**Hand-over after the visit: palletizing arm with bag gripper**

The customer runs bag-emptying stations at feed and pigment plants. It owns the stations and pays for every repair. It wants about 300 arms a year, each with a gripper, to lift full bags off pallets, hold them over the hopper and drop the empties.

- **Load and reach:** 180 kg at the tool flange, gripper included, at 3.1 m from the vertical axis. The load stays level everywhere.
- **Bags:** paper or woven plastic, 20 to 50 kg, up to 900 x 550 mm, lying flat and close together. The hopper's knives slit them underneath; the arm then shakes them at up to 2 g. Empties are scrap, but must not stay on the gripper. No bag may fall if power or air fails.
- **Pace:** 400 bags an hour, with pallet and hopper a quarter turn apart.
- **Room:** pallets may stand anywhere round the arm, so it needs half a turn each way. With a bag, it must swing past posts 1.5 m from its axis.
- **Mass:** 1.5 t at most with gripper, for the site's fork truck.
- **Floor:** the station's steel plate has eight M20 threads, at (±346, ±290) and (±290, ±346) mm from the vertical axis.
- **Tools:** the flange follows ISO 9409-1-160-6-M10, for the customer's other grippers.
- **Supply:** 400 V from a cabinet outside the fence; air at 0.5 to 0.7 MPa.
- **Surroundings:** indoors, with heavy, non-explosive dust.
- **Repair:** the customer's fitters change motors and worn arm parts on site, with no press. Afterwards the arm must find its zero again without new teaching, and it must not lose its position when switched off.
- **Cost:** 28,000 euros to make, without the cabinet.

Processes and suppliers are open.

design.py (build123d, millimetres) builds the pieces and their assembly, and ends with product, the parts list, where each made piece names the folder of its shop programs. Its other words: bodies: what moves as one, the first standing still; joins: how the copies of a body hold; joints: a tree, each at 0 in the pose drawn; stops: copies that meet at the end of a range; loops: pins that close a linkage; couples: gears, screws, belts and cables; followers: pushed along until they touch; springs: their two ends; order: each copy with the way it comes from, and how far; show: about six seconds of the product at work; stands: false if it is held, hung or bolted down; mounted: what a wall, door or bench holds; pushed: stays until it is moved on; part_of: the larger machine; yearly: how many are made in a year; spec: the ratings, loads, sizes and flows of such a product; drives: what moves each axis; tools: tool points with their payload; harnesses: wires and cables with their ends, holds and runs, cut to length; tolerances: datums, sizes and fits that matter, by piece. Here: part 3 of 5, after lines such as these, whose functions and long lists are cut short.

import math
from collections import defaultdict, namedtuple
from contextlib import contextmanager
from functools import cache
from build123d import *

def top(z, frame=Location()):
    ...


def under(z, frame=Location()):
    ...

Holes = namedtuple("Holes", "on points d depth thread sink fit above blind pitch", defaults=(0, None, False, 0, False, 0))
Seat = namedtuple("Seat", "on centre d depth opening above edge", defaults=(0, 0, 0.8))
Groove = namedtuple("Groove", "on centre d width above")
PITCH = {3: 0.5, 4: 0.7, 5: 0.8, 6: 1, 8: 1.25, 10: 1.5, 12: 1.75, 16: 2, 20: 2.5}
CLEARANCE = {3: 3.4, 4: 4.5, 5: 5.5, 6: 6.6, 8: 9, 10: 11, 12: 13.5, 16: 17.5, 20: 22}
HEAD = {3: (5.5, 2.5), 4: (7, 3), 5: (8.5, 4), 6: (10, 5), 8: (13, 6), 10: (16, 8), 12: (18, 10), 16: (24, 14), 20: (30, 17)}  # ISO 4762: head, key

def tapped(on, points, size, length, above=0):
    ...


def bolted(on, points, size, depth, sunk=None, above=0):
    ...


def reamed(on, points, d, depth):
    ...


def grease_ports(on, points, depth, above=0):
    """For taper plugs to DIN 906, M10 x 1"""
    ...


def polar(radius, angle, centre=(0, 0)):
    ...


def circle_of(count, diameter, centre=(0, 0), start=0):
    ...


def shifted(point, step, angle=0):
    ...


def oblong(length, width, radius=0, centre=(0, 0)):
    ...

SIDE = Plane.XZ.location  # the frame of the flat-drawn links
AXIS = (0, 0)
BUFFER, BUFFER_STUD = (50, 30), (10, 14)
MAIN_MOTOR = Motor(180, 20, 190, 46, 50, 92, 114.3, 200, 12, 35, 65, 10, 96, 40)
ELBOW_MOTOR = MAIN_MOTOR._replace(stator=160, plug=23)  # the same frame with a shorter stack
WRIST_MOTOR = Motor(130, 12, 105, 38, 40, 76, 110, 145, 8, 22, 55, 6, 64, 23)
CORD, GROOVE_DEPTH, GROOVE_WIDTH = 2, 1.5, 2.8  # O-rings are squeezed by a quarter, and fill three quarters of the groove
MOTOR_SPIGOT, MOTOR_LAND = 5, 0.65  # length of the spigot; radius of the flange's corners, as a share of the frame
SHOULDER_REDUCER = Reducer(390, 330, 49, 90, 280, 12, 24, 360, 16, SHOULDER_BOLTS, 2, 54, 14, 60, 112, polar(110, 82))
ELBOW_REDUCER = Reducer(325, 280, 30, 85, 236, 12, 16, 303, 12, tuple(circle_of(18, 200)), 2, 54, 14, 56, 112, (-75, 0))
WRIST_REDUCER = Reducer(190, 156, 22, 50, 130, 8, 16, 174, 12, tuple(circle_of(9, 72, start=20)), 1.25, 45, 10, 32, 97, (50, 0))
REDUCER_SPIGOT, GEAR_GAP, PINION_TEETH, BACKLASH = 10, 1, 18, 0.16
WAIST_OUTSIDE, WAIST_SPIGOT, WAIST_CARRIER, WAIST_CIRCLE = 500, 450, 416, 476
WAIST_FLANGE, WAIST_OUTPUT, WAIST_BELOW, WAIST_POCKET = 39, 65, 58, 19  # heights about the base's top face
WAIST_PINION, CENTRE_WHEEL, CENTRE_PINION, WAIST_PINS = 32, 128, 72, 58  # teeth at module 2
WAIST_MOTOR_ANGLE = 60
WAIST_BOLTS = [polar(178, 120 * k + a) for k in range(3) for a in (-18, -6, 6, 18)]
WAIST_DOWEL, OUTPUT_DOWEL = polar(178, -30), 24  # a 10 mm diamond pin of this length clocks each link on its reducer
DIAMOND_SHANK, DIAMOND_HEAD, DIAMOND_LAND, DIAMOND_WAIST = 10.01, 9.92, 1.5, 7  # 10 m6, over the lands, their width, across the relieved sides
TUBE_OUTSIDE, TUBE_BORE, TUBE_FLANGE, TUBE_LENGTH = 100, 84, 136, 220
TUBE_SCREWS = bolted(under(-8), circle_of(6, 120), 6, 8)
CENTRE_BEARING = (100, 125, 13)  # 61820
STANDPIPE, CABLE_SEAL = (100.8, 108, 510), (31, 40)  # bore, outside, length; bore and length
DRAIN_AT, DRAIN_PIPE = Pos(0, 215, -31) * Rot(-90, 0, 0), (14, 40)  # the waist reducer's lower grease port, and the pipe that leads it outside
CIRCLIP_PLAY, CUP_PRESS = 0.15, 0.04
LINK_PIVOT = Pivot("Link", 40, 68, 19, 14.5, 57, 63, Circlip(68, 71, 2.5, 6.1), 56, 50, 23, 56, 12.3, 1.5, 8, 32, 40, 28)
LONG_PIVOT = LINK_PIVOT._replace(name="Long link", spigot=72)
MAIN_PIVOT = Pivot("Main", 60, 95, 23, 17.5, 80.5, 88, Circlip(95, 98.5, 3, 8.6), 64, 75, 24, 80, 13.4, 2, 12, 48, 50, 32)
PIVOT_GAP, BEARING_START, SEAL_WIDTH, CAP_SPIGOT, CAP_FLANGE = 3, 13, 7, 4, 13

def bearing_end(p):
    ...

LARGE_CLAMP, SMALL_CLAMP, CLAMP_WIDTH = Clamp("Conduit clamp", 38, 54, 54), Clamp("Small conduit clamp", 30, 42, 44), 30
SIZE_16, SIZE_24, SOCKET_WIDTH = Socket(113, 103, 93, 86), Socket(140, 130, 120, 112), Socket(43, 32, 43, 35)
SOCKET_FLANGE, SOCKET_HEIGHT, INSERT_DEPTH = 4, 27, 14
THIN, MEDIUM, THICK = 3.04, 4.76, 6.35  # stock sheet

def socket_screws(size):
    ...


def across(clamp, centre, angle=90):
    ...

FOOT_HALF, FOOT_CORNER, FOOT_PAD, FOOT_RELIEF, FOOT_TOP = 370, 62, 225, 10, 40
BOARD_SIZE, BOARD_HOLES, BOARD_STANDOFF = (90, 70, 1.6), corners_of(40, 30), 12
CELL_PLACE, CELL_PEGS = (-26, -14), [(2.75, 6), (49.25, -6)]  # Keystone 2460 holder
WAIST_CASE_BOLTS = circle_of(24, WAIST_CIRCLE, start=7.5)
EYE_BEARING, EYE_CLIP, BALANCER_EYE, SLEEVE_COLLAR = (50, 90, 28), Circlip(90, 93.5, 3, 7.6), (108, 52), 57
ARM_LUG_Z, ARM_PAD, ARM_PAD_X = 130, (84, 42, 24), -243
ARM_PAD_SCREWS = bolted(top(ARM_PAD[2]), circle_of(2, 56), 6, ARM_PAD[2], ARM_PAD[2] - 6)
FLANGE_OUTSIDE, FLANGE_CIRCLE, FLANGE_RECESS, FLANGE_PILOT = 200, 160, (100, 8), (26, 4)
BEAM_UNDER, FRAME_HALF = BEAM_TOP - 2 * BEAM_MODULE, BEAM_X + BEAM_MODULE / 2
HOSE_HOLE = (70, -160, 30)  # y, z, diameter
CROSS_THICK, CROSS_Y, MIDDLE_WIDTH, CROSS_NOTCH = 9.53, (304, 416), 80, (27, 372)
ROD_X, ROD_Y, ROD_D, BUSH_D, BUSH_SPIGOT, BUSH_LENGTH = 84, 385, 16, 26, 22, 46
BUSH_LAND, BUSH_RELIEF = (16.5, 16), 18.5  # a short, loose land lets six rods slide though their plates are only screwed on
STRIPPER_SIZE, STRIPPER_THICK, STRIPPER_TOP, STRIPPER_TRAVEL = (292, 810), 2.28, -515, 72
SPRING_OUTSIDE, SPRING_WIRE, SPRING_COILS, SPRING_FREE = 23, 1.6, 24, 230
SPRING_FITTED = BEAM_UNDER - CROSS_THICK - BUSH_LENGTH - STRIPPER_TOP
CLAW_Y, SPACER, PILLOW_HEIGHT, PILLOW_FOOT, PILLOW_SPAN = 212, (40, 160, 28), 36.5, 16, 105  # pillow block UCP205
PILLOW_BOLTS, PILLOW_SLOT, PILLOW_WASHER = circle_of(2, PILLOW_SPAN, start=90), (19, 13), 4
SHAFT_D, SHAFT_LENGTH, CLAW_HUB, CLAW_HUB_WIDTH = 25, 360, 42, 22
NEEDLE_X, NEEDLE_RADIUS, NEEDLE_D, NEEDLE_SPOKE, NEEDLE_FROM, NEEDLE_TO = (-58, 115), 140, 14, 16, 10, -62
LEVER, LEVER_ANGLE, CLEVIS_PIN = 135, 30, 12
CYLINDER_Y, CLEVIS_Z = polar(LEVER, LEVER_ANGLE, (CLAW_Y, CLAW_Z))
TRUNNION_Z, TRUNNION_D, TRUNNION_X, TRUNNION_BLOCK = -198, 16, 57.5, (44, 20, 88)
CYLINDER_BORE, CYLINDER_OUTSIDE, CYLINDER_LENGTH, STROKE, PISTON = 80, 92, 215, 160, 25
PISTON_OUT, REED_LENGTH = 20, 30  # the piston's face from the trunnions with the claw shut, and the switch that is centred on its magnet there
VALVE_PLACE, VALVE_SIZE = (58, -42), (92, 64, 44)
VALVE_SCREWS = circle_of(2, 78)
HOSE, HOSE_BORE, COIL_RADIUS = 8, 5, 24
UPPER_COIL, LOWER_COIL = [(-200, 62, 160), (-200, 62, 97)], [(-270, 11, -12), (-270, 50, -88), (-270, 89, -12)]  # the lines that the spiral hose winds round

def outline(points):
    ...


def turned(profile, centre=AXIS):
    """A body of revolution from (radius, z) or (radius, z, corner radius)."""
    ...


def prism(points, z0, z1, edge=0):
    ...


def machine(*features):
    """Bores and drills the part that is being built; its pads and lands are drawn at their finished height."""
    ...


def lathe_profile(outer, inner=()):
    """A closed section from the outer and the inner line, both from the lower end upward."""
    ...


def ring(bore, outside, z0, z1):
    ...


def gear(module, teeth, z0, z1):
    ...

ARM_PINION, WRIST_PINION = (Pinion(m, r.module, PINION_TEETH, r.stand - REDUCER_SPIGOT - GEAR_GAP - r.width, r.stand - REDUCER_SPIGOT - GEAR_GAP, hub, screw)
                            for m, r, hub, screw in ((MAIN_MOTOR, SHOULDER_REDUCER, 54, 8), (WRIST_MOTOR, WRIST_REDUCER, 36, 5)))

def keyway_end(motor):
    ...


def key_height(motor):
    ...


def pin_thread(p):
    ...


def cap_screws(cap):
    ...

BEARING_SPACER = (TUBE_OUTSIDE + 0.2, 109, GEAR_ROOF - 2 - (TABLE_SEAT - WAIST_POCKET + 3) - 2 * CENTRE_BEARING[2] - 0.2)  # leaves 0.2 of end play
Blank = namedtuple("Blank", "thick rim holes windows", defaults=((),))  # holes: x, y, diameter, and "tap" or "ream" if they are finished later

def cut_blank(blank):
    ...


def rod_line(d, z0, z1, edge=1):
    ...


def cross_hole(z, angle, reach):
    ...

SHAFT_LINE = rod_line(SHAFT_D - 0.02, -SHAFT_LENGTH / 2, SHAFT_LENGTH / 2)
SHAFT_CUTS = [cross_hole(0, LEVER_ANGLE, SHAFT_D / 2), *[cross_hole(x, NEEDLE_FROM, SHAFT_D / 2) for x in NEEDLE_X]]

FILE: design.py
HUB_CUTS = [Holes(top(CLAW_HUB_WIDTH / 2), [AXIS], SHAFT_D, CLAW_HUB_WIDTH, fit=True), cross_hole(0, 0, CLAW_HUB / 2)]
LEVER_CUTS = [*HUB_CUTS, Holes(top(CLAW_HUB_WIDTH / 2), [(LEVER, 0)], CLEVIS_PIN, CLAW_HUB_WIDTH, fit=True)]
ROD_LENGTH = BEAM_UNDER - STRIPPER_TOP
ROD_LINE = rod_line(ROD_D - 0.06, 0, ROD_LENGTH, 0.4)
STOP_SLEEVE = (16.6, 19, SPRING_FITTED - STRIPPER_TRAVEL)  # inside the spring; it meets the bush
ROD_CUTS = [tapped(under(0), [AXIS], 8, 16), tapped(top(ROD_LENGTH), [AXIS], 8, 16)]


@cache
def make_claw_shaft():
    with BuildPart() as shaft:
        add(turned(lathe_profile(SHAFT_LINE)))
        machine(*SHAFT_CUTS)
    return shaft.part


def claw_hub():
    return prism(oblong(CLAW_HUB, CLAW_HUB, 10), -CLAW_HUB_WIDTH / 2, CLAW_HUB_WIDTH / 2)


@cache
def needle_outer():
    """Hub, spoke and a needle that curves round the shaft and tapers to its point."""
    sweep = NEEDLE_FROM - NEEDLE_TO
    with BuildPart() as needle:
        for share, size in ((0, 1), (0.2, 0.97), (0.4, 0.9), (0.6, 0.75), (0.8, 0.5), (1, 0.12)):
            with BuildSketch(Plane(Rot(0, 0, -share * sweep) * Pos(NEEDLE_RADIUS, 0) * Rot(90, 0, 0))):
                Circle(size * NEEDLE_D / 2)
        loft()
        add(prism([(10, -13), (NEEDLE_RADIUS + 10, -7, 4), (NEEDLE_RADIUS + 10, 7, 8), (10, 13)], -NEEDLE_SPOKE / 2, NEEDLE_SPOKE / 2))
        add(claw_hub())
    return needle.part


@cache
def make_needle():
    with BuildPart() as needle:
        add(needle_outer())
        machine(*HUB_CUTS)
    return needle.part


@cache
def claw_lever_outer():
    h = CLAW_HUB / 2
    neck = [(LEVER - 8, 12, 12), (LEVER - 20, 7, 15), (LEVER - 40, 7, 60)]  # clears the clevis when the claw is shut
    return prism([(-h, -h, 10), (h, -h, 40), (LEVER + 13, -12, 12), (LEVER + 13, 12, 11), *neck, (h, h, 40), (-h, h, 10)], -CLAW_HUB_WIDTH / 2, CLAW_HUB_WIDTH / 2)


@cache
def make_claw_lever():
    with BuildPart() as lever:
        add(claw_lever_outer())
        machine(*LEVER_CUTS)
    return lever.part


@cache
def make_guide_rod():
    with BuildPart() as rod:
        add(turned(lathe_profile(ROD_LINE)))
        machine(*ROD_CUTS)
    return rod.part


def guide_bush_lines():
    r, spigot, bore = BUSH_D / 2, BUSH_SPIGOT / 2 + 0.02, BUSH_LAND[0] / 2
    step = BUSH_LAND[1] - BUSH_LENGTH
    return ([(r - 0.5, -BUSH_LENGTH), (r, 0.5 - BUSH_LENGTH), (r, 0), (spigot, 0), (spigot, CROSS_THICK - 1), (spigot - 0.4, CROSS_THICK)],
            [(bore + 0.5, -BUSH_LENGTH), (bore, 0.5 - BUSH_LENGTH), (bore, step), (BUSH_RELIEF / 2, step), (BUSH_RELIEF / 2, CROSS_THICK)])


@cache
def make_guide_bush():
    with BuildPart() as bush:
        add(turned(lathe_profile(*guide_bush_lines())))
    return bush.part


@cache
def make_stop_sleeve():
    return ring(*STOP_SLEEVE[:2], 0, STOP_SLEEVE[2])


@cache
def make_stripper_spring():
    return ring(SPRING_OUTSIDE - 2 * SPRING_WIRE, SPRING_OUTSIDE, 0, SPRING_FITTED)


# ================================================================ bought units
SPIGOT_PLAY = 0.05  # h7 in H7


def spigot_groove(d, z):
    add(ring(d - 2 * GROOVE_DEPTH, d + 2, z - GROOVE_WIDTH / 2, z + GROOVE_WIDTH / 2), mode=Mode.SUBTRACT)

def face_groove(d, z):
    add(ring(d - GROOVE_WIDTH, d + GROOVE_WIDTH, z - GROOVE_DEPTH, z + 1), mode=Mode.SUBTRACT)


def motor_section(m):
    """The frame's square, with its corners hollowed for the flange screws."""
    h, notch = m.frame / 2, m.circle / 2 ** 1.5 - m.screw
    return [(*shifted(AXIS, p, 90 * k), r) for k in range(4) for p, r in (((h, notch - 4), 3), ((notch, notch), m.screw), ((notch - 4, h), 3))]


def power_socket(m):
    return Pos(m.frame / 2 + 14, 0, 32 - m.stator) * Rot(0, 90, 0)


def encoder_socket(m):
    return Pos(m.cap / 2 + 12, 0, -m.stator - m.brake - m.encoder / 2) * Rot(0, 90, 0)


@cache
def make_motor_stator(m):
    h, corner = m.frame / 2, m.frame * math.sqrt(MOTOR_LAND ** 2 - 0.25)
    with BuildPart() as stator:
        add(prism([shifted(AXIS, p, 90 * k) for k in range(4) for p in ((h, corner), (corner, h))], -m.flange, 0))
        add(prism(motor_section(m), -m.stator, -m.flange))
        add(turned(lathe_profile([(m.spigot / 2, 0), (m.spigot / 2, MOTOR_SPIGOT - 0.5), (m.spigot / 2 - 0.5, MOTOR_SPIGOT)])))
        spigot_groove(m.spigot, MOTOR_SPIGOT / 2)
        add(power_socket(m) * ring(0, m.plug + 3, -16, 0))
        add(ring(0, m.shaft + 0.06, -m.stator, MOTOR_SPIGOT), mode=Mode.SUBTRACT)
        add(ring(0, m.rotor + 1.6, 19.9 - m.stator, -23.9), mode=Mode.SUBTRACT)
        machine(bolted(top(0), circle_of(4, m.circle, start=45), m.screw, m.flange))
    return stator.part


@cache
def make_motor_rotor(m):
    """Shaft with its key, the magnet stack, the brake's friction disc and the encoder's code disc."""
    code = -m.stator - m.brake - 12
    with BuildPart() as rotor:
        add(ring(0, m.shaft, code, m.stub))
        add(ring(0, m.rotor, 20 - m.stator, -24))
        add(ring(0, m.rotor, -m.stator - 14, -m.stator - 6))
        add(ring(0, m.cap - 24, code - 2, code))
        with Locations((0, 0, MOTOR_SPIGOT + 1)):
            Box(key_height(m), m.key, keyway_end(m) - MOTOR_SPIGOT - 2, align=(Align.MIN, Align.CENTER, Align.MIN))
        machine(Holes(top(m.stub), [AXIS], shaft_thread(m), 20))
    return rotor.part


def shaft_thread(m):
    return (WRIST_PINION if m is WRIST_MOTOR else ARM_PINION).screw


@cache
def make_motor_brake(m):
    with BuildPart() as brake:
        add(prism(motor_section(m), -m.stator - m.brake, -m.stator))
        chamfer(brake.edges().group_by(Axis.Z)[0], 2)
        add(ring(0, m.shaft + 4, -m.stator - m.brake, -m.stator), mode=Mode.SUBTRACT)
        add(ring(0, m.rotor + 4, -m.stator - 14.3, -m.stator - 5.7), mode=Mode.SUBTRACT)
    return brake.part


@cache
def make_motor_encoder(m):
    end = -m.stator - m.brake
    with BuildPart() as encoder:
        add(prism(oblong(m.cap, m.cap, 10), end - m.encoder, end))
        fillet(encoder.edges().group_by(Axis.Z)[0], 4)
        add(encoder_socket(m) * ring(0, 19, -14, 0))
        add(ring(0, m.cap - 16, end - m.encoder + 10, end), mode=Mode.SUBTRACT)
    return encoder.part


def crank_centres(r):
    return circle_of(3, r.module * (PINION_TEETH + r.wheel))


def case_end(r):
    return r.output - 2 if r is WRIST_REDUCER else r.flange


def output_seal(r):
    return r.carrier, r.carrier + 14, 7


@cache
def make_reducer_case(r):
    s, big, end = (r.spigot - SPIGOT_PLAY) / 2, r.outside / 2, case_end(r)
    barrel = [(s, r.flange), (s, end - 1), (s - 1, end)] if end > r.flange else []
    with BuildPart() as case:
        add(turned(lathe_profile([(s - 1, -REDUCER_SPIGOT), (s, 1 - REDUCER_SPIGOT), (s, 0), (big, 0), (big, r.flange - 1), (big - 1, r.flange), *barrel])))
        add(ring(0, r.carrier + 0.1, -REDUCER_SPIGOT, end), mode=Mode.SUBTRACT)
        add(ring(0, r.carrier + 12.1, -0.05, 12.05), mode=Mode.SUBTRACT)  # the pin ring, between the two main bearings
        add(ring(0, output_seal(r)[1], end - output_seal(r)[2], end), mode=Mode.SUBTRACT)
        spigot_groove(r.spigot, -REDUCER_SPIGOT / 2)
        machine(case_bolts(r))
    return case.part


def case_bolts(r):
    """The shoulder's case is tapped, and screwed on from the motor's side."""
    points = circle_of(r.screws, r.circle, start=180 / r.screws)
    return tapped(under(0), points, r.screw, 26) if r is SHOULDER_REDUCER else bolted(top(r.flange), points, r.screw, r.flange)


def output_bolts(r):
    return Holes(top(r.output), r.out_points, r.out_screw, 28, 28)


@cache
def make_reducer_carrier(r):
    with BuildPart() as carrier:
        add(turned(lathe_profile(rod_line(r.carrier - SPIGOT_PLAY, -REDUCER_SPIGOT, r.output))))
        add(ring(0, r.carrier + 12, 0, 12))  # the cycloid discs
        face_groove(r.carrier - 10, r.output)
        machine(output_bolts(r), reamed(top(r.output), [r.dowel], 10, OUTPUT_DOWEL / 2), Holes(top(r.output), [AXIS], FLANGE_PILOT[0], r.output + REDUCER_SPIGOT),
                Holes(under(-REDUCER_SPIGOT), crank_centres(r), 16 * r.module + 0.06, 20 * r.module - GEAR_GAP))
    return carrier.part


@cache
def make_crank_gear(r):
    """A spur gear of the reducer's first stage on its crankshaft, which points along +z."""
    module, teeth, width = r.module, r.wheel, r.width
    with BuildPart() as crank:
        add(gear(module, teeth, -width, 0))
        add(ring(0, 16 * module, 0, 20 * module))
        add(ring(0, 11 * module, -width - 3, -width))
        add(ring(module * teeth * 0.45, module * teeth * 0.6, -width, 1.5 - width), mode=Mode.SUBTRACT)
    return crank.part


WAIST_SEAL, WAIST_LOWER_SEAL = (WAIST_CARRIER, WAIST_CARRIER + 24, 12), (370, 394, 12)
WAIST_DRAIN = grease_ports(top(0, DRAIN_AT), [AXIS], 24)
WAIST_CRANKS = circle_of(3, 2 * (CENTRE_PINION + SHOULDER_REDUCER.wheel), start=WAIST_MOTOR_ANGLE)
WAIST_CASE_HOLES = bolted(top(WAIST_FLANGE), WAIST_CASE_BOLTS, 12, WAIST_FLANGE)
WAIST_THREADS = [Holes(top(WAIST_OUTPUT), WAIST_BOLTS, 16, 30, 30), Holes(under(-WAIST_BELOW), TUBE_SCREWS.points, 6, 12, 12)]


@cache
def make_waist_case():
    s, big, low = (WAIST_SPIGOT - SPIGOT_PLAY) / 2, WAIST_OUTSIDE / 2, 4 - WAIST_BELOW
    with BuildPart() as case:
        add(turned(lathe_profile([(s - 10, low), (s - 10, -REDUCER_SPIGOT), (s - 1, -REDUCER_SPIGOT), (s, 1 - REDUCER_SPIGOT), (s, 0), (big - 1, 0), (big, 1),
                                  (big, WAIST_FLANGE - 1), (big - 1, WAIST_FLANGE)])))
        add(ring(0, WAIST_LOWER_SEAL[0] + 0.1, low, 0), mode=Mode.SUBTRACT)
        add(ring(0, 390.1, -36.05, -15.95), mode=Mode.SUBTRACT)  # the pin ring, between the two main bearings
        add(ring(0, WAIST_CARRIER + 0.1, -0.05, WAIST_FLANGE), mode=Mode.SUBTRACT)
        add(ring(0, WAIST_SEAL[1], WAIST_FLANGE - WAIST_SEAL[2], WAIST_FLANGE), mode=Mode.SUBTRACT)
        spigot_groove(WAIST_SPIGOT, -REDUCER_SPIGOT / 2)
        add(ring(0, WAIST_LOWER_SEAL[1], low, low + WAIST_LOWER_SEAL[2]), mode=Mode.SUBTRACT)
        machine(WAIST_CASE_HOLES, WAIST_DRAIN)
    return case.part


@cache
def make_waist_carrier():
    floor = WAIST_OUTPUT - WAIST_POCKET
    with BuildPart() as carrier:
        add(turned(lathe_profile(rod_line(WAIST_CARRIER - SPIGOT_PLAY, 0, WAIST_OUTPUT))))
        add(ring(0, WAIST_LOWER_SEAL[0], -WAIST_BELOW, 0))
        add(ring(0, 390, -36, -16))  # the cycloid discs
        machine(Holes(top(WAIST_OUTPUT), WAIST_CRANKS, 118, WAIST_POCKET), Holes(top(WAIST_OUTPUT), [AXIS], 160, WAIST_POCKET))
        add(ring(0, BEARING_SPACER[1], floor, floor + 3))
        face_groove(WAIST_CARRIER - 10, WAIST_OUTPUT)
        machine(*WAIST_THREADS, reamed(top(WAIST_OUTPUT), [WAIST_DOWEL], 10, OUTPUT_DOWEL / 2),
                Holes(top(floor), WAIST_CRANKS, 32.06, 40 - GEAR_GAP), Holes(top(WAIST_OUTPUT), [AXIS], TUBE_OUTSIDE, WAIST_OUTPUT + WAIST_BELOW))
    return carrier.part


@cache
def make_centre_gear():
    """The hollow reducer's double gear; z = 0 under its bearings."""
    with BuildPart() as wheel:
        add(gear(2, CENTRE_PINION, -1, 20))
        add(gear(2, CENTRE_WHEEL, 20, 40))
        add(ring(0, CENTRE_BEARING[1], -1, 2 * CENTRE_BEARING[2]), mode=Mode.SUBTRACT)
        add(ring(0, CENTRE_BEARING[1] - 8, 0, 40), mode=Mode.SUBTRACT)
    return wheel.part


@cache
def make_bearing_ring(bore, outside, width, outer):
    """One ring of a ball bearing, with the balls as a ridge on the inner one"""
    middle = (bore + outside) / 4 + (0.02 if outer else -0.02)
    race = [(middle, 0), (middle, width / 4), (middle + 2, width / 2), (middle, 0.75 * width), (middle, width)]
    seat, edge = (outside / 2, -0.6) if outer else (bore / 2, 0.6)
    return turned([*race, (seat + edge, width), (seat, width - 0.6), (seat, 0.6), (seat + edge, 0)])


def raceway(p, z, play):
    """A point of a tapered roller bearing's outer race; z = 0 on the cup's wide face."""
    return p.race / 2 + play + z * math.tan(math.radians(15)), z


@cache
def make_bearing_cup(p):
    r = p.outside / 2
    return turned([raceway(p, 0, 0.02), raceway(p, p.cup, 0.02), (r - 0.3, p.cup), (r, p.cup - 0.3), (r, 1), (r - 1, 0)])


@cache
def make_bearing_cone(p):
    """Inner ring, rollers and cage as one body"""
    r, cage = p.bore / 2, p.cage / 2
    return turned([(r + 0.3, 0), (r + 4, 0), raceway(p, 2.5, -0.02), raceway(p, p.cup - 1.5, -0.02), (cage, p.cup + 2), (cage - 4.5, p.width),
                   (r + 1, p.width), (r, p.width - 1), (r, 0.3)])


@cache
def make_lip_seal(bore, outside, width):
    """The lip is drawn as it stands before the shaft spreads it."""
    r, big, lip = bore / 2, outside / 2, bore / 2 - (width / 8 if bore > 100 else 0.3)
    return turned([(r + 1, 0), (big, 0), (big, width), (big - 1.5, width), (big - 1.5, 2), (r + 2.5, 2), (r + 2.5, width - 1), (lip, width - 1), (lip, width - 3)])


@cache
def make_o_ring(bore):
    with BuildPart() as seal:
        Torus((bore + CORD) / 2, CORD / 2)
    return seal.part


@cache
def make_circlip(c):
    """As it sits in its groove."""
    with BuildPart() as clip:
        add(ring(c.groove - 2 * c.wide, c.groove, 0, c.thick))
        add(prism([AXIS, polar(c.groove, -20), polar(c.groove, 20)], 0, c.thick), mode=Mode.SUBTRACT)
        machine(Holes(top(c.thick), [polar(c.groove / 2 - 0.6 * c.wide, a) for a in (-26, 26)], 2.5, c.thick))
    return clip.part


@cache
def make_lock_nut(p):
    with BuildPart() as nut:
        add(turned([(p.bore / 2, 0), (p.nut / 2 - 4, 0), (p.nut / 2, 2.5), (p.nut / 2, p.nut_height), (p.bore / 2, p.nut_height)]))
        with PolarLocations(p.nut / 2, 4):
            Box(5, 6, 3 * p.nut_height, mode=Mode.SUBTRACT)
    return nut.part


BALANCER_TUBE, BALANCER_ROD, BALANCER_END, BALANCER_STROKE = 80, 50, 470, (610, 805)  # stroke: least and most distance between its eyes
BALANCER_PISTON, BALANCER_BORE, ROD_BORE = 500, 66, 40  # the piston from the rod's eye; the gas fills the tube and the hollow rod
ALONG_X = Rot(0, 90, 0)


def balancer_eye():
    (outside, width), seat = BALANCER_EYE, EYE_BEARING[2] / 2
    add(ring(0, outside, -width / 2, width / 2))
    machine(Seat(top(width / 2), AXIS, EYE_BEARING[1], width / 2 + seat), Holes(top(0), [AXIS], EYE_BEARING[1] - 8, width),
            Groove(under(seat), AXIS, EYE_CLIP.groove, EYE_CLIP.thick + CIRCLIP_PLAY, 0))


@cache
def make_balancer_cylinder():
    r = BALANCER_TUBE / 2
    with BuildPart() as cylinder:
        add(ALONG_X * turned(lathe_profile([(25, 30), (25, 58), (r - 3, 68), (r - 3, 215), (r + 2, 215), (r + 2, 250), (r - 3, 250), (r - 3, BALANCER_END - 40),
                                            (r, BALANCER_END - 40), (r, BALANCER_END - 3), (r - 3, BALANCER_END)])))
        block = Rot(-30, 0, 0) * Pos(230, -47)
        add(block * prism(oblong(48, 28, 4), -14, 14))  # filling block
        add(block * ring(0, 24, 14, 24))  # pressure gauge
        add([block * ALONG_X * hexagon(17, -40, -24), block * ALONG_X * ring(0, 12, -56, -40)])  # filling valve and its cap
        add(ALONG_X * ring(0, BALANCER_ROD + 0.08, 200, BALANCER_END), mode=Mode.SUBTRACT)
        add(ALONG_X * ring(0, BALANCER_ROD + 6, 200, BALANCER_END - 40), mode=Mode.SUBTRACT)
        add(ALONG_X * ring(0, BALANCER_BORE + 0.08, BALANCER_STROKE[0] - BALANCER_PISTON - 24, BALANCER_STROKE[1] - BALANCER_PISTON), mode=Mode.SUBTRACT)
        balancer_eye()
    return cylinder.part


@cache
def make_balancer_rod():
    with BuildPart() as rod:
        add(ALONG_X * ring(0, BALANCER_ROD, -BALANCER_PISTON, -30))
        add(ALONG_X * ring(0, BALANCER_BORE, -BALANCER_PISTON - 24, -BALANCER_PISTON))
        machine(*[Holes(under(-BALANCER_PISTON - 24, ALONG_X), points, d, deep) for points, d, deep in (([AXIS], ROD_BORE, 450), (circle_of(6, 58), 5, 24))])
        add(ALONG_X * turned([(24, -58), (43.5, -70), (43.5, -350), (41.5, -350), (41.5, -74), (24, -64)]))  # dust sleeve
        balancer_eye()
    return rod.part


@cache
def make_sealing_cap(d, high):
    r = d / 2
    return turned([(0, 0), (r, 0, 1), (r, 1 - high), (r - 0.5, -high), (r - 2.5, -high), (r - 2.5, -2.5), (0, -2.5)])


@cache
def make_buffer():
    with BuildPart() as buffer:
        add(turned([(0, 0), (BUFFER[0] / 2, 0), (BUFFER[0] / 2, BUFFER[1], 4), (0, BUFFER[1])]))
        add(ring(0, BUFFER_STUD[0], -BUFFER_STUD[1], 0))
    return buffer.part


def make_buffer_pad():
    with BuildPart() as pad:
        add(prism(oblong(*ARM_PAD[:2], 8), 0, ARM_PAD[2]))
        fillet(pad.edges().group_by(Axis.Z)[-1], 4)
        machine(ARM_PAD_SCREWS)
    return pad.part


def make_cable_seal():
    """Split rubber between two plates, which four bolts squeeze onto the cables and into the pipe. Its bores are drawn as one"""
    bore, length = CABLE_SEAL
    with BuildPart() as seal:
        add(turned([(bore / 2, -length, 4), (STANDPIPE[0] / 2, -length, 2), (STANDPIPE[0] / 2, 0), (STANDPIPE[1] / 2, 0), (STANDPIPE[1] / 2, 5), (bore / 2, 5, 4)]))
        with PolarLocations(40, 4, 45):
            add(hexagon(10, 5, 10))
    return seal.part


def make_drain_pipe():
    d, length = DRAIN_PIPE
    with BuildPart() as pipe:
        add(turned(lathe_profile([(5, -8), (5, 0), (d / 2, 0), (d / 2, length - 3)])))
        add(hexagon(19, length - 3, length + 5))
        machine(Holes(top(length + 5), [AXIS], 10, 12), Holes(top(length), [AXIS], 6, length + 8))
    return pipe.part


@cache
def make_eye_bolt():
    """DIN 580, M20."""
    with BuildPart() as bolt:
        with Locations((0, 0, 37)):
            Torus(28, 8, rotation=(90, 0, 0))
        add(turned([(0, -30), (10, -30), (10, 0), (20, 0), (20, 6), (12, 15), (0, 15)]))
    return bolt.part


def hexagon(flats, z0, z1):
    return prism(circle_of(6, flats / math.cos(math.pi / 6)), z0, z1)


@cache
def make_cap_screw(size, length):
    r, (head, key) = size / 2, HEAD[size]
    with BuildPart() as screw:
        add(turned(lathe_profile([(r - 0.6, -length), (r, 0.6 - length), (r, 0), (head / 2, 0), (head / 2, 0.9 * size), (head / 2 - 0.1 * size, size)])))
        add(hexagon(key, 0.45 * size, size), mode=Mode.SUBTRACT)
    return screw.part


@cache
def make_button_screw(size, length):
    r, head, high = size / 2, 0.875 * size, 0.55 * size
    with BuildPart() as screw:
        add(turned([(0, -length), (r - 0.6, -length), (r, 0.6 - length), (r, 0), (head, 0), (head, high, 0.8 * high), (0, high)]))
        add(hexagon(size / 2 + 1, 0.4 * high, high), mode=Mode.SUBTRACT)
    return screw.part


@cache
def make_set_screw(size, length):
    with BuildPart() as screw:
        add(turned(lathe_profile(rod_line(size, -length, 0))))
        add(hexagon(size / 2, -0.4 * size, 0), mode=Mode.SUBTRACT)
    return screw.part


@cache
def make_stop_nut():
    """ISO 7040, M10."""
    with BuildPart() as nut:
        add(hexagon(16, 0, 8.4))
        add(ring(0, 15, 8.4, 11.4))
        add(ring(0, 10, 0, 12), mode=Mode.SUBTRACT)
    return nut.part


@cache
def make_dowel(length):
    return turned(lathe_profile(rod_line(10, 0, length)))


@cache
def make_diamond_pin(length):
    """The round half is pressed in; the lands of the head look along y."""
    half = length / 2
    with BuildPart() as pin:
        add(turned(lathe_profile([*rod_line(DIAMOND_SHANK, 0, half)[:2], (DIAMOND_SHANK / 2, half),
                                  (DIAMOND_HEAD / 2, half), *rod_line(DIAMOND_HEAD, half, length)[2:]])))
        tip = DIAMOND_WAIST * math.sqrt(DIAMOND_HEAD ** 2 - DIAMOND_LAND ** 2) / (DIAMOND_WAIST - DIAMOND_LAND) / 2
        with BuildSketch(Plane.XY.offset(half)):
            Circle(DIAMOND_HEAD)
            add(outline([(DIAMOND_WAIST / 2, 0), (0, tip), (-DIAMOND_WAIST / 2, 0), (0, -tip)]), mode=Mode.SUBTRACT)
        extrude(amount=half, mode=Mode.SUBTRACT)
    return pin.part


@cache
def make_washer(bore, outside, thick):
    return ring(bore, outside, 0, thick)


@cache
def make_slot_nut():
    """For the 8 mm slot; z = 0 on the beam's face, x along the slot."""
    with BuildPart() as nut:
        with BuildSketch(Plane.YZ):
            add(outline([(-8, -4.5), (-3.9, -4.5), (-3.9, -2), (3.9, -2), (3.9, -4.5), (8, -4.5), (8, -8), (5, -11), (-5, -11), (-8, -8)]))
        extrude(amount=11, both=True)
        machine(Holes(top(0), [AXIS], 8, 12))
    return nut.part


@cache
def make_conduit_clamp(c):
    """Its two halves are drawn as one"""
    with BuildPart() as clamp:
        with BuildSketch(Plane.YZ):
            add(outline([(-c.span / 2 - 8, 0), (c.span / 2 + 8, 0), (c.span / 2 + 8, c.height, 2), (-c.span / 2 - 8, c.height, 2)]))
            with Locations((0, c.height / 2)):
                Circle(c.bore / 2, mode=Mode.SUBTRACT)
        extrude(amount=CLAMP_WIDTH / 2, both=True)
        machine(bolted(top(c.height), across(c, AXIS), 6, c.height))
    return clamp.part


HOOD_HEIGHT, GLAND, GLAND_HEIGHT = 61, (38, 24), 37  # the gland's flats and length, and its axis above the hood's rim
PEG, PEG_INSET, PEG_HEIGHTS = 5, 12, (14, SOCKET_HEIGHT + 7)  # a lever turns on the socket's pegs, and hooks over the hood's
SHELL_FLANGE, SHELL_HEIGHT = 12, 24


def lever_pegs(size, z):
    for way in (-1, 1):
        add(Pos(way * (size.body / 2 - PEG_INSET), 0, z) * SIDE * ring(0, PEG, -SOCKET_WIDTH.body / 2 - 5, SOCKET_WIDTH.body / 2 + 5))


def insert_outline(size):
    return oblong(size.window - 2, SOCKET_WIDTH.window - 1, 3)


@cache
def make_socket(size):
    with BuildPart() as socket:
        add(prism(oblong(size.flange, SOCKET_WIDTH.flange, 4), 0, SOCKET_FLANGE))
        add(prism(oblong(size.body, SOCKET_WIDTH.body, 5), 0, SOCKET_HEIGHT))
        add(prism(insert_outline(size), -INSERT_DEPTH, SOCKET_HEIGHT + 10))
        lever_pegs(size, PEG_HEIGHTS[0])
        machine(bolted(top(SOCKET_FLANGE), socket_screws(size), 4, SOCKET_FLANGE))
    return socket.part


@cache
def make_plug_hood():
    """z = 0 on its socket's body; the conduit leaves toward -x."""
    with BuildPart() as hood:
        add(prism(oblong(SIZE_16.body, SOCKET_WIDTH.body, 5), 0, HOOD_HEIGHT))
        fillet(hood.edges().group_by(Axis.Z)[-1], 4)
        add(Pos(-SIZE_16.body / 2, 0, GLAND_HEIGHT) * ALONG_X * hexagon(GLAND[0], -GLAND[1], 6))
        lever_pegs(SIZE_16, PEG_HEIGHTS[1] - SOCKET_HEIGHT)
        add(prism(insert_outline(SIZE_16), 0, 10), mode=Mode.SUBTRACT)
    return hood.part


@cache
def make_locking_lever():
    """A sprung stirrup, drawn shut; its hooks snap over the pegs. x = 0 on the pegs"""
    half, (low, high) = SOCKET_WIDTH.body / 2, PEG_HEIGHTS
    with BuildPart() as lever:
        add(SIDE * prism([(-6, low - 7, 2), (6, low - 7, 4), (PEG_INSET + 9, low + 6, 4), (PEG_INSET + 9, high + 6, 3), (-6, high + 6, 2)], -half - 4, half + 4))
        add(prism(oblong(2 * PEG_INSET + 4, 2 * half), 0, high + 8), mode=Mode.SUBTRACT)
        for z in PEG_HEIGHTS:
            add(Pos(0, 0, z) * SIDE * ring(0, PEG, -half - 5, half + 5), mode=Mode.SUBTRACT)
            add(SIDE * prism(oblong(20, PEG - 0.7, 2, (0, z)), -half - 5, half + 5), mode=Mode.SUBTRACT)
    return lever.part


SHELL_THREADS = Holes(under(0), socket_screws(SIZE_16), 4, SHELL_FLANGE, SHELL_FLANGE)


def make_back_shell():
    """Shuts the wiring side of the socket on the turntable's cheek, and grips its cables"""
    with BuildPart() as shell:
        add(prism(oblong(SIZE_16.flange, SOCKET_WIDTH.flange, 4), 0, SHELL_FLANGE))
        add(prism(oblong(SIZE_16.body, SOCKET_WIDTH.body, 5), 0, SHELL_HEIGHT))
        add(hexagon(GLAND[0], SHELL_HEIGHT, SHELL_HEIGHT + GLAND[1]))
        add(prism(insert_outline(SIZE_16), 0, SHELL_HEIGHT - 4), mode=Mode.SUBTRACT)
        machine(SHELL_THREADS)
    return shell.part


@cache
def make_bulkhead(length):
    """A union for air or a coupler for M12 plugs, with an M16 x 1.5 body."""
    with BuildPart() as union:
        add(hexagon(20, 0, 6))
        add(ring(0, 16, -16, length))
        add(ring(0, HOSE, -16, length), mode=Mode.SUBTRACT)
    return union.part


@cache
def make_bulkhead_nut():
    with BuildPart() as nut:
        add(hexagon(20, 0, 5))
        add(ring(0, 16, 0, 5), mode=Mode.SUBTRACT)
    return nut.part


@cache
def make_board_spacer():
    with BuildPart() as spacer:
        add(hexagon(5.5, 0, BOARD_STANDOFF))
        add(ring(0, 3, -4, 0))
        machine(Holes(top(BOARD_STANDOFF), [AXIS], 3, 7))
    return spacer.part


def make_battery_board():
    return cut_blank(Blank(BOARD_SIZE[2], oblong(*BOARD_SIZE[:2]), [(x, y, 3.2) for x, y in BOARD_HOLES] + [(*shifted(CELL_PLACE, p), 2.64) for p in CELL_PEGS]))


@cache
def make_pillow_housing():
    """z along the shaft, the foot toward +y."""
    with BuildPart() as housing:
        add(prism(oblong(140, PILLOW_FOOT, 2, (0, PILLOW_HEIGHT - PILLOW_FOOT / 2)), -19, 19))
        add(prism([(-42, 24), (-30, -34, 34), (30, -34, 34), (42, 24)], -13, 13, 3))
        add(ring(0, 36.06, -20, 20), mode=Mode.SUBTRACT)
        add(ring(0, 44.06, -7.05, 7.05), mode=Mode.SUBTRACT)
        with BuildSketch(Plane.XZ.offset(-PILLOW_HEIGHT)):
            with Locations(*circle_of(2, PILLOW_SPAN)):
                SlotOverall(*PILLOW_SLOT)
        extrude(amount=PILLOW_FOOT, mode=Mode.SUBTRACT)
    return housing.part


INSERT_SCREWS = [Holes(top(18, Pos(0, 0, 17.5) * Rot(0, 0, a) * Rot(90, 0, 0)), [AXIS], 6, 7, 7) for a in (-60, 60)]


@cache
def make_pillow_insert():
    with BuildPart() as insert:
        add(ring(SHAFT_D, 36, -14, 22))
        add(ring(SHAFT_D, 44, -7, 7))
        machine(*INSERT_SCREWS)
    return insert.part


def cylinder_port(rear):
    """Mouth of an elbow fitting; z = 0 of the cylinder lies on its trunnions."""
    return Pos(0, 58, CYLINDER_LENGTH - 38) * Rot(180, 0, 0) if rear else Pos(0, -70, 2) * Rot(90, 0, 0)


REED_SWITCH = Pos(0, -CYLINDER_OUTSIDE / 2 - 3, PISTON_OUT + (PISTON + REED_LENGTH) / 2)


@cache
def make_cylinder_barrel():
    r, end = CYLINDER_OUTSIDE / 2, CYLINDER_LENGTH
    with BuildPart() as barrel:
        add(turned(lathe_profile([(r - 2, -15), (r, -13), (r, 15), (r - 2, 15), (r - 2, end - 30), (r, end - 30), (r, end - 3), (r - 3, end)])))
        add(ALONG_X * ring(0, 22, -r - 1, r + 1))
        add(ALONG_X * ring(0, TRUNNION_D - 0.05, -TRUNNION_X - 9, TRUNNION_X + 9))
        add(Pos(0, 0, end - 16) * Rot(-90, 0, 0) * hexagon(17, r - 4, 66))
        for rear in (True, False):
            add(cylinder_port(rear) * ring(0, 14, -26, 0))
        # the rear port's check valve has a hand vent, and a pilot pipe from the front head
        add(Pos(0, 0, end - 16) * Rot(-90, 0, 0) * ring(0, 8, 65, 71))
        add(Pos(6, 0, 0) * Rot(-90, 0, 0) * ring(0, 10, 40, 54))
        add(Pos(6, 49, 0) * ring(0, 4, 0, end - 16))
        for centre in circle_of(4, CYLINDER_OUTSIDE - 10, start=45):  # the end cap's screws in their notches
            add(Pos(*centre) * ring(0, 14, end - 8, end), mode=Mode.SUBTRACT)
            add(Pos(*centre, end - 8) * make_cap_screw(5, 1))
        add(REED_SWITCH * prism(oblong(12, 14, 2), -REED_LENGTH, 0))
        add(ring(0, CYLINDER_BORE + 0.06, PISTON_OUT, PISTON_OUT + STROKE + PISTON), mode=Mode.SUBTRACT)
        add(ring(0, 25.06, -15, PISTON_OUT), mode=Mode.SUBTRACT)
    return barrel.part


@cache
def make_cylinder_rod():
    """Piston, rod and clevis, drawn in."""
    pin = CLEVIS_Z - TRUNNION_Z
    with BuildPart() as rod:
        add(ring(0, CYLINDER_BORE, PISTON_OUT + STROKE, PISTON_OUT + STROKE + PISTON))
        add(ring(0, 25, pin + 30, PISTON_OUT + STROKE))
        add(hexagon(30, pin + 40, pin + 49))
        add(Plane.YZ.location * prism([(-14, pin - 14, 13), (14, pin - 14, 13), (14, pin + 40), (-14, pin + 40)], -21, 21))
        add(prism(oblong(CLAW_HUB_WIDTH + 0.4, 40), pin - 15, pin + 26), mode=Mode.SUBTRACT)
        add(Pos(0, 0, pin) * ALONG_X * ring(0, CLEVIS_PIN, -22, 22), mode=Mode.SUBTRACT)
    return rod.part


@cache
def make_clevis_pin():
    r = CLEVIS_PIN / 2 - 0.02
    return turned(lathe_profile([(r - 1, -47), (r, -46), (r, -43.35), (4.5, -43.35), (4.5, -42.2), (r, -42.2), (r, 0), (9, 0), (9, 3)]))


@cache
def make_clevis_clip():
    with BuildPart() as clip:
        add(ring(9, 18.5, 0, 1.1))
        add(prism([(0, -3.8), (10, -5.5), (10, 5.5), (0, 3.8)], 0, 1.1), mode=Mode.SUBTRACT)
    return clip.part


# mouths on the valve terminal, whose back lies at z = 0
VALVE_PORTS = {"A2": (-8, -1, 35), "B2": (10, -1, 35), "A1": (-26, -1, 35), "B1": (-37, -1, 22), "P": (0, 1, 22), "bus": (-28, 1, 18), "S1": (36, -1, 14), "S2": (36, -1, 32)}


def make_grommet():
    groove, half = HOSE_HOLE[2] / 2, THICK / 2
    with BuildPart() as grommet:
        add(turned([(10, -half - 4, 1), (groove + 2, -half - 4, 3), (groove + 2, -half), (groove, -half), (groove, half), (groove + 2, half),
                    (groove + 2, half + 4, 3), (10, half + 4, 1)]))
    return grommet.part


def valve_port(name):
    x, way, z = VALVE_PORTS[name]
    return Pos(x, way * (VALVE_SIZE[1] / 2 + 12), z) * Rot(-90 * way, 0, 0)


@cache
def make_valve_terminal():
    with BuildPart() as valve:
        add(prism(oblong(*VALVE_SIZE[:2], 3), 0, VALVE_SIZE[2]))
        for x in (-15, 15):
            add(prism(oblong(26, VALVE_SIZE[1] - 6, 2, (x, 0)), VALVE_SIZE[2], VALVE_SIZE[2] + 6))
        add(Pos(VALVE_SIZE[0] / 2, 0, VALVE_SIZE[2] / 2) * ALONG_X * turned([(0, 0), (12, 0), (12, 14, 2), (0, 14)]))  # the regulator's locking knob
        for name in VALVE_PORTS:
            add(valve_port(name) * hexagon(13, -13, 0))
        add(valve_port("P") * ring(0, HOSE, -10, 1), mode=Mode.SUBTRACT)
        machine(bolted(top(VALVE_SIZE[2]), VALVE_SCREWS, 5, VALVE_SIZE[2]))
    return valve.part


def make_spiral_hose(inlet, outlet):
    """A self-coiling hose between two fittings. It hangs in two bunches, and draws out as the flange turns."""
    lead = lambda at: [(at * Pos(0, 0, z)).position for z in (-9, -3, 3, 9)]
    wound = lambda guide, steps: [guide @ (k / steps) + Vector(COIL_RADIUS, 0, 0).rotate(Axis((0, 0, 0), guide % (k / steps)), -90 - 45 * k) for k in range(steps + 1)]
    upper, lower = wound(Edge.make_line(*UPPER_COIL), 50), wound(Edge.make_three_point_arc(*LOWER_COIL), 84)  # eight steps a turn
    line = Edge.make_spline([*lead(inlet), *upper, Vector(-232, 38, 55), Vector(-244, 28, 0), *lower, Vector(-240, 100, 26), Vector(-213, 72, 42), *lead(outlet)[::-1]])
    with BuildPart() as hose:
        with BuildSketch(Plane(line @ 0, z_dir=line % 0)):
            Circle(HOSE / 2)
            Circle(HOSE_BORE / 2, mode=Mode.SUBTRACT)
        sweep(path=Wire([line.trim(k / 16, (k + 1) / 16) for k in range(16)]))
    return hose.part

# ================================================================ assembly
YELLOW, BLACK, GREY = "#f7a80d paint", "#1b1b1d paint", "#4d4f52 paint"
PIECES, PLACES, BODIES, JOINS, JOINTS, LOOPS, COUPLES, STOPS, SPRINGS = {}, defaultdict(list), defaultdict(list), [], [], [], [], [], []
BENCHES = [[]]  # the order of assembly, and the groups that are being built aside


def made(material, finish, *names, **more):
    for name in names:
        PIECES[name] = {"folder": name.lower().replace(" ", "_"), "material": material, "finish": finish, **more}


def bought(name, what, material, finish, grams, *threads, **more):
    PIECES[name] = {"bought": what, "material": material, "finish": finish, "grams": grams, **({"threads": list(threads)} if threads else {}), **more}


def point(place):
    return [round(v, 4) for v in place.position]


def heading(place, sign=1):
    return [round(sign * v, 6) for v in place.z_axis.direction]


def thread(male, size, place, length, pitch=None):
    return {"male": male, "d": size, "pitch": pitch or PITCH[size], "from": point(place), "to": point(place * Pos(0, 0, -length))}


def threads_of(*features):
    return [thread(False, f.d, f.on.at(*p), f.thread, f.pitch) for f in features for p in f.points]


def place(body, piece, *places):
    """Adds copies of a piece to a body, and gives their names."""
    names = [f"{piece}-{len(PLACES[piece]) + k}" for k in range(1, len(places) + 1)]
    PLACES[piece] += places
    BODIES[body] += names
    return names


def put(names, way, travel):
    BENCHES[-1].append({"put": names, "from": list(way), "travel": travel} if BENCHES[-1] else {"put": names})


def comes_by(**moves):
    """Gives the last step a way in that isn't one straight move."""
    BENCHES[-1][-1] = {"put": BENCHES[-1][-1]["put"], **moves}


def fit(body, piece, *places, way=1, travel=60):
    """Places copies and puts them on in one step. They come from their own +z, from -z (way = -1) or from a given direction."""
    names = place(body, piece, *places)
    put(names, heading(places[0], way) if way in (1, -1) else way, travel)
    return names[0] if len(names) == 1 else names


@contextmanager
def aside(group, way, travel):
    """What is fitted inside is built on the bench, and then goes on as one."""
    BENCHES.append([])
    yield
    steps = BENCHES.pop()
    BENCHES[-1].append({"group": group, "steps": steps})
    put(["@" + group], way, travel)


def screw(body, size, length, places, button=False, sunk=0):
    """Grade 12.9, or 10.9 with a button head. All but the earth screws are set with thread locker."""
    piece = f"{'Button' if button else 'Cap'} screw M{size}x{length}"
    PIECES[piece] = {"bought": f"{'ISO7380' if button else 'ISO4762'} M{size}x{length}", "finish": SCREW_FINISH.get((size, length), "blackened steel")}
    return fit(body, piece, *places, travel=length + sunk + 5)


def bolt(body, at, holes, length, button=False):
    """A screw in each of these clearance holes of the piece that stands at 'at'."""
    size, sunk = next(s for s, d in CLEARANCE.items() if d == holes.d), holes.sink[1] if holes.sink else 0
    return screw(body, size, length, [at * holes.on.at(*p, -sunk) for p in holes.points], button, sunk)


def o_ring(body, seat, *places, way=1, travel=70):
    """The next stock size down from the seat's diameter."""
    bore = math.floor(seat)
    piece = f"O-ring {bore}"
    PIECES[piece] = {"bought": f"ORING {bore}x{CORD}", "material": "rubber NBR"}
    O_RINGS[piece] = bore
    fit(body, piece, *places, way=way, travel=travel)


def plug(body, at, features):
    for f in features:
        fit(body, "Grease plug", *[at * f.on.at(*p, -1) for p in f.points], travel=20)


def hinge(name, on, moves, at, span=None, **more):
    JOINTS.append({"name": name, "type": "hinge", "on": on, "moves": moves, "at": point(at), "axis": heading(at), **({"range": span} if span else {}), **more})


def flat(centre, angle=0, z=0):
    return SIDE * Pos(*centre, z) * Rot(0, 0, angle)


FLIP = Rot(180, 0, 0)
UP, DOWN, NEAR, FAR = (0, 0, 1), (0, 0, -1), (0, -1, 0), (0, 1, 0)
O_RINGS = {}
SCREW_FINISH = dict.fromkeys([(5, 16), (8, 40), (12, 60), (12, 65), (12, 50), (8, 35), (6, 10)], YELLOW)  # painted with the arm

made("ductile iron", YELLOW, "Base", "Turntable", "Horn", "Lower arm", "Upper arm", "Rear link", "Upper link", "Bell crank", "Wrist", "Stop lever")
made("case-hardening steel 16MnCr5", "steel", "Waist pinion", "Arm pinion", "Wrist pinion")
made("steel C45", YELLOW, "Link cap", "Stop cap", "Wrist cap", "Crank cap", "Guard ring")
made("steel C45", "blackened steel", "Cable tube", "Bearing spacer", "Tool flange")
made("alloy steel 42CrMo4", "blackened steel", "Balancer pin", "Eye sleeve", "Stop pin", "Claw shaft", "Claw lever")
made("phosphor bronze", "nickel", "Guide bush")
made("mild steel S235", YELLOW, "Connector plate", "Battery cover", "Bottom cover", "Hub cover", "Arm cover")
made("mild steel S235", BLACK, "Clamp strap", "Standpipe", "Cable hanger", "Crank bracket", "Outlet bracket")
made("mild steel S235", GREY, "Adapter channel", "Adapter side")
made("foam", "black rubber", "Panel gasket", "Battery gasket")
made("aluminium 6063-T6", "aluminium", "Beam")
made("aluminium 6061-T6", "aluminium", "End plate", "Middle plate", "Pillow spacer", "Trunnion block", "Tool pilot")
made("stainless steel 304", "stainless steel", "Stripper plate", "Stop sleeve", "Stripper spring")
made("stainless steel 420", "stainless steel", "Needle")
made("hardened shaft steel", "chrome", "Guide rod")
made("FR4", "green plastic", "Battery board")
bought("Buffer", "polyurethane buffer 50 x 30, 90 Shore A, with M10 stud", "TPU", "black rubber", 105, thread(True, BUFFER_STUD[0], Pos(), BUFFER_STUD[1]))
bought("Buffer pad", "polyurethane stop pad 84 x 42 x 24, 90 Shore A, on a steel plate", "TPU", "black rubber", 220)
bought("Buffer ring", "polyurethane buffer ring 32 x 56 x 36, 90 Shore A", "TPU", "black rubber", 70)
bought("Cable seal", "split press seal for a 100 mm pipe, with a multi-hole insert", "rubber EPDM", "black rubber", 700)
bought("Drain pipe", "grease port extension M10 x 1, 45 long", "steel", "zinc steel", 50, thread(True, 10, Pos(), 8, 1), thread(False, 10, Pos(0, 0, DRAIN_PIPE[1] + 5), 12, 1))
bought("Table washer", "hardened washer EN 14399-6, 17 x 30 x 4", "steel", "blackened steel", 15)
bought("Anchor bolt", "socket-head bolt M20 for the floor plate", "steel", "blackened steel", 185, thread(True, 20, Pos(), FOOT_TOP), hosted=True)
bought("Sealing cap", "rubber-covered sealing cap 86 x 10", "rubber NBR", "black rubber", 70)
bought("Bore cap", "rubber-covered sealing cap 26 x 6.5", "rubber NBR", "black rubber", 7)
bought("Grease plug", "taper plug DIN 906 M10 x 1, coated with sealant", "steel", "blackened steel", 4, thread(True, 10, Pos(), 8, 1))
bought("Gasket spacer", "spacer sleeve 6.4 x 10 x 4", "steel", "zinc steel", 1.5)
bought("Pillow washer", "washer DIN 7349 8.4 x 21 x 4", "steel", "zinc steel", 9)
bought("Grommet", "rubber grommet for a 30 mm hole in 6 mm plate, bore 20", "rubber NBR", "black rubber", 12)
bought("Spiral hose", "self-coiling PU air hose 8 x 5, 3 m long", "TPU", "#d8281e plastic", 150, flexible=True)
bought("Trunnion bush", "PTFE-lined wrapped bush 16 x 18 x 20", "phosphor bronze", "bronze", 9)
bought("Eye bolt", "lifting eye bolt DIN 580 M20", "steel", "zinc steel", 450, thread(True, 20, Pos(), 30))
bought("Slot nut", "slot nut 8, M8", "steel", "zinc steel", 14, thread(False, 8, Pos(0, 0, -2), 9))
bought("Stop washer", "washer DIN 9021 8.4 x 24 x 2", "steel", "zinc steel", 6)
bought("Power socket", "heavy-duty bulkhead socket size 24B, 830 V: four CD modules (3 x 40 A, 4 x 10 A), two C modules (3 x 40 A)", "aluminium", BLACK, 380)
bought("Signal socket", "heavy-duty bulkhead socket size 16B, 250 V: three DD modules (12 x 10 A)", "aluminium", BLACK, 260)
bought("Panel socket", "heavy-duty bulkhead socket size 16B: two CD modules (830 V, 3 x 40 A, 4 x 10 A), a 25-pin module (50 V, 4 A), an air module", "aluminium", BLACK, 280)
bought("Locking lever", "spring locking lever for size B housings", "PC", BLACK, 20)
bought("Back shell", "sealed back shell for a size 16B socket, with M32 multi-cable gland", "aluminium", BLACK, 190, *threads_of(SHELL_THREADS))
bought("Plug hood", "heavy-duty plug size 16B in a side-entry hood: two CD modules, a 25-pin module, an air module", "aluminium", BLACK, 380)
bought("Air union", "bulkhead push-in union for 8 mm hose, M16 x 1.5", "brass", "nickel", 35, thread(True, 16, Pos(), 16, 1.5))
bought("Signal coupler", "bulkhead coupler M12 8-pin, M16 x 1.5", "brass", BLACK, 30, thread(True, 16, Pos(), 16, 1.5))
bought("Bulkhead nut", "thin lock nut M16 x 1.5", "brass", "nickel", 6, thread(False, 16, Pos(0, 0, 5), 5, 1.5))
bought("Board spacer", "hexagon spacer M3 x 12, male and female", "brass", "nickel", 2, thread(True, 3, Pos(), 4), thread(False, 3, Pos(0, 0, BOARD_STANDOFF), 7))
bought("Pillow housing", "pillow block ball bearing UCP205", "cast iron", "#6f8579 paint", 600)
bought("Pillow insert", "pillow block ball bearing UCP205", "steel", "steel", 190, *threads_of(*INSERT_SCREWS))
bought("Cylinder barrel", "air cylinder 80 x 160, trunnion mount, with clevis, throttles, reed switch, and a pilot-operated check valve with hand vent on the rear port", "aluminium", "aluminium", 1600)
bought("Cylinder rod", "air cylinder 80 x 160, trunnion mount, with clevis, throttles, reed switch, and a pilot-operated check valve with hand vent on the rear port", "steel", "chrome", 1200)
bought("Clevis pin", "clevis pin 12 x 47, grooved", "steel", "zinc steel", 45)
bought("Valve terminal", "valve terminal, two 5/2 double-solenoid valves 24 V 1 W, with regulator, check valve and pressure switch", "aluminium", "#2a2a2c plastic", 620)
for part, grams in (("cylinder", 8500), ("rod", 8000)):
    bought(f"Balancer {part}", "nitrogen balancing cylinder with hollow rod, 1.3 L at 120 bar, 24 to 32 kN, stroke 195, eyes bored 90 N7", "steel", BLACK, grams)
bought("Output dowel", f"hardened diamond locating pin 10 m6 x {OUTPUT_DOWEL}, head {DIAMOND_HEAD} over lands of {DIAMOND_LAND}", "steel", "steel", 11)
bought("Eye circlip", "circlip DIN 472 90 x 3", "spring steel", "blackened steel", 31)
PIECES.update({"Ring screw": {"bought": "ISO4026 M6x12"}, "Stop nut": {"bought": "ISO7040 M10"}, "Horn dowel": {"bought": "ISO2338 10x30"},
               "Tool dowel": {"bought": "ISO2338 10x20"}, "Earth washer": {"bought": "ISO7089 M6"}, "Clevis clip": {"bought": "DIN6799 9"},
               "Set screw": {"bought": "ISO4026 M6x6"}, "Pipe screw": {"bought": "ISO4026 M5x6"}})
for clamp in (LARGE_CLAMP, SMALL_CLAMP):
    bought(clamp.name, f"two-part conduit clamp, bore {clamp.bore}", "PA6", "black plastic", 1.5 * clamp.bore)

for pivot in (LINK_PIVOT, LONG_PIVOT, MAIN_PIVOT):
    start, end = pin_thread(pivot)
    made("alloy steel 42CrMo4", "steel", f"{pivot.name} pin", threads=[thread(True, pivot.bore, Pos(0, 0, end), end - start, pivot.pitch)])
for pivot, cone, cup in ((LINK_PIVOT, 180, 90), (MAIN_PIVOT, 400, 190)):
    for part, grams in (("cone", cone), ("cup", cup)):
        bought(f"{pivot.name} bearing {part}", f"tapered roller bearing 320{pivot.bore // 5:02d} X", "steel", "steel", grams)
    bought(f"{pivot.name} seal", f"shaft seal {pivot.collar} x {pivot.outside} x {SEAL_WIDTH}", "rubber NBR", "black rubber", 15)
    bought(f"{pivot.name} circlip", f"circlip DIN 472 {pivot.clip.bore} x {pivot.clip.thick}", "spring steel", "blackened steel", cup / 5)
    bought(f"{pivot.name} lock nut", f"self-locking slotted nut GUK{pivot.bore // 5}", "steel", "zinc steel", cup,
           thread(False, pivot.bore, Pos(0, 0, pivot.nut_height), pivot.nut_height, pivot.pitch))
for part in ("inner", "outer"):
    bought(f"Centre bearing {part}", "ball bearing 61820", "steel", "steel", 155)
    bought(f"Eye bearing {part}", "sealed spherical roller bearing BS2-2210-2RS, 50 x 90 x 28", "steel", "steel", 350)
MOTORS = {"Main": MAIN_MOTOR, "Elbow": ELBOW_MOTOR, "Wrist": WRIST_MOTOR}
for size, what, masses in (("Main", "AC servo motor 400 V 7.5 kW, 48 Nm, 119 Nm peak, 72 Nm held by the brake, up to 4500 rpm", (20500, 9400, 4500, 600)),
                           ("Elbow", "AC servo motor 400 V 5.5 kW, 35 Nm, 87.6 Nm peak, up to 4500 rpm", (17500, 7500, 4500, 600)),
                           ("Wrist", "AC servo motor 400 V 1.8 kW, 11.5 Nm, 28.7 Nm peak, up to 4500 rpm", (6200, 2000, 1900, 400))):
    motor = MOTORS[size]
    for part, grams in zip(("stator", "rotor", "brake", "encoder"), masses):
        bought(f"{size} motor {part}", what + ", with 24 V holding brake and a 23-bit absolute encoder that also reports the winding's temperature",
               "steel", "steel" if part == "rotor" else BLACK, grams, *[thread(False, shaft_thread(motor), Pos(0, 0, motor.stub), 20)] * (part == "rotor"))


def ratio_of(r):
    return 1 + r.wheel / PINION_TEETH * r.pins


WAIST_RATIO = CENTRE_WHEEL / WAIST_PINION * SHOULDER_REDUCER.wheel / CENTRE_PINION * WAIST_PINS
for axis, what, masses, case_threads, carrier_threads in (
        ("Waist", f"hollow cycloidal reducer size 500C, 4900 Nm, {WAIST_RATIO:.0f}:1", (34000, 88000, 1250, 150), [WAIST_DRAIN], WAIST_THREADS),
        ("Shoulder", f"cycloidal reducer size 700, 7000 Nm, {ratio_of(SHOULDER_REDUCER):.0f}:1", (23000, 46000, 1250, 60), [case_bolts(SHOULDER_REDUCER)], [output_bolts(SHOULDER_REDUCER)]),
        ("Elbow", f"cycloidal reducer size 500, 4900 Nm, {ratio_of(ELBOW_REDUCER):.0f}:1", (10000, 31000, 1250, 50), [], [output_bolts(ELBOW_REDUCER)]),
        ("Flange", f"cycloidal reducer size 100, 1000 Nm, {ratio_of(WRIST_REDUCER):.0f}:1", (3600, 5700, 250, 25), [], [output_bolts(WRIST_REDUCER)])):
    bought(f"{axis} reducer case", what, "steel", YELLOW, masses[0], *threads_of(*case_threads))
    bought(f"{axis} reducer carrier", what, "steel", "steel", masses[1], *threads_of(*carrier_threads))
    bought(f"{axis} crank gear", what, "steel", "steel", masses[2])
    bought(f"{axis} output seal", what, "rubber FKM", "#4a2a22 rubber", masses[3])
bought("Centre gear", PIECES["Waist reducer case"]["bought"], "steel", "steel", 7000)
bought("Waist lower seal", PIECES["Waist reducer case"]["bought"], "rubber FKM", "#4a2a22 rubber", 135)


def fit_motor(axis, size, body, at, pinion, piece, phase=0):
    """A motor with its pinion goes into its seat; the rotor is a body of its own."""
    m, rotor, spun = MOTORS[size], f"{axis} rotor", at * Rot(0, 0, phase)
    with aside(f"{axis} motor", heading(at, -1), 330):
        put([name for part in ("stator", "brake", "encoder") for name in place(body, f"{size} motor {part}", at)] + place(rotor, f"{size} motor rotor", spun), UP, 0)
        o_ring(body, m.spigot - 2 * GROOVE_DEPTH, at * Pos(0, 0, MOTOR_SPIGOT / 2))
        name = fit(rotor, piece, spun)
        screw(rotor, pinion.screw, 5 * round((pinion.end - m.stub + 1.6 * pinion.screw) / 5), [spun * Pos(0, 0, pinion.end)])
    screw(body, m.screw, {12: 40, 8: 25}[m.screw], [at * under(-m.flange).at(*p) for p in circle_of(4, m.circle, start=45)])
    hinge(rotor, body, rotor, at)
    return name


def fit_cranks(axis, carried_by, places, ratio, output="carrier"):
    """The three spur gears on their crankshafts, each a body on the carrier. Their eccentrics, roller bearings and circlips are left out"""
    names = []
    for k, at in enumerate(places, 1):
        body = f"{axis} crankshaft {k}"
        names += place(body, f"{axis.title()} crank gear", at)
        hinge(body, carried_by, body, at)
        COUPLES.append({"follows": body, "drive": axis, "ratio": ratio, "between": [names[-1], f"{axis.title()} reducer {output}-1"], "unit": True})
    return names


def fit_reducer(axis, r, at, case_body, carrier_body, sense, clocked=0, output="carrier"):
    """sense: 1 if the carrier turns about +z of 'at' as the joint does; clocked: the carrier's angle to the case."""
    title, carrier = axis.title(), at * Rot(0, 0, clocked)
    with aside(f"{axis} reducer", heading(at), 120):
        names = place(case_body, f"{title} reducer case", at) + place(carrier_body, f"{title} reducer carrier", carrier)
        names += place(case_body, f"{title} output seal", at * under(case_end(r)).at())
        names += fit_cranks(axis, carrier_body, [carrier * Pos(*c, -REDUCER_SPIGOT - GEAR_GAP) * Rot(0, 0, 120 * k + 180 + 180 / r.wheel)
                                                 for k, c in enumerate(crank_centres(r))], -sense * r.pins, output)
        put(names, UP, 0)
        o_ring(case_body, r.spigot - 2 * GROOVE_DEPTH, at * Pos(0, 0, -REDUCER_SPIGOT / 2), way=-1)
        o_ring(carrier_body, r.carrier - 10 - CORD, at * Pos(0, 0, r.output - GROOVE_DEPTH + CORD / 2))
        # the cap keeps the grease from the output face and its screw holes
        JOINS.append([fit(carrier_body, "Bore cap", at * Pos(0, 0, r.output - FLANGE_PILOT[1] - 2)), f"{title} reducer carrier-1", "press"])
        fit_dowel(axis, carrier_body, top(r.output, carrier), r.dowel)


def fit_dowel(axis, body, face, spot):
    """The diamond pin is pressed into the carrier with a relieved side toward the joint's axis."""
    at = face.at(*spot, -OUTPUT_DOWEL / 2) * Rot(0, 0, math.degrees(math.atan2(spot[1], spot[0])))
    JOINS.append([fit(body, "Output dowel", at), f"{axis.title()} reducer carrier-1", "press"])


def gear_couple(axis, pinion, ratio):
    COUPLES.append({"follows": f"{axis} rotor", "drive": axis, "ratio": ratio, "between": [pinion, f"{axis.title()} crank gear-1"], "planet": True})


def fit_pin(p, at, body):
    """A pivot pin goes into the face at 'at', and is drawn in from behind."""
    fit(body, f"{p.name} pin", at, travel=p.spigot + 15)
    screw(body, p.screw, p.length, [at * under(-p.spigot - p.grip).at(*c) for c in circle_of(6, p.circle)], sunk=80)


def outer_bearing(p, at):
    return at * Pos(0, 0, bearing_end(p) - p.width)


def fit_eye(p, at, eye_body, pin_body):
    """On the bench, with the eye's other face on the press's anvil: a cup goes against the circlip from each side, and the seal shuts the greased inner cone in."""
    middle, link = at * Pos(0, 0, BEARING_START + p.width), eye_body.capitalize() + "-1"
    JOINS.append([fit(eye_body, f"{p.name} circlip", middle, travel=40), link, "snap"])
    cup, cone = place(eye_body, f"{p.name} bearing cup", middle * FLIP) + place(pin_body, f"{p.name} bearing cone", middle * FLIP)
    JOINS.append([fit(eye_body, f"{p.name} bearing cup", outer_bearing(p, at), travel=40), link, "press"])
    put([cup, cone], heading(at, -1), 40)
    JOINS.append([cup, link, "press"])
    JOINS.append([fit(eye_body, f"{p.name} seal", at * Pos(0, 0, PIVOT_GAP + 1), way=-1, travel=20), link, "press"])


def close_pivot(cap, at, eye_body, pin_body, clocked):
    """Once the link hangs on its pin nothing is pressed: the outer cone slides on, and the lock nut draws both cones together to the preload."""
    p = cap.pivot
    fit(pin_body, f"{p.name} bearing cone", outer_bearing(p, at))
    fit(pin_body, f"{p.name} lock nut", at * Pos(0, 0, bearing_end(p)), travel=30)
    lid = at * Pos(0, 0, PIVOT_GAP + p.eye) * Rot(0, 0, clocked)
    fit(eye_body, cap.name, lid, travel=20)
    bolt(eye_body, lid, cap_screws(cap), 16)
    return lid


def fit_bulkhead(body, piece, at, wall):
    fit(body, piece, at)
    fit(body, "Bulkhead nut", at * under(-wall).at(), travel=20)
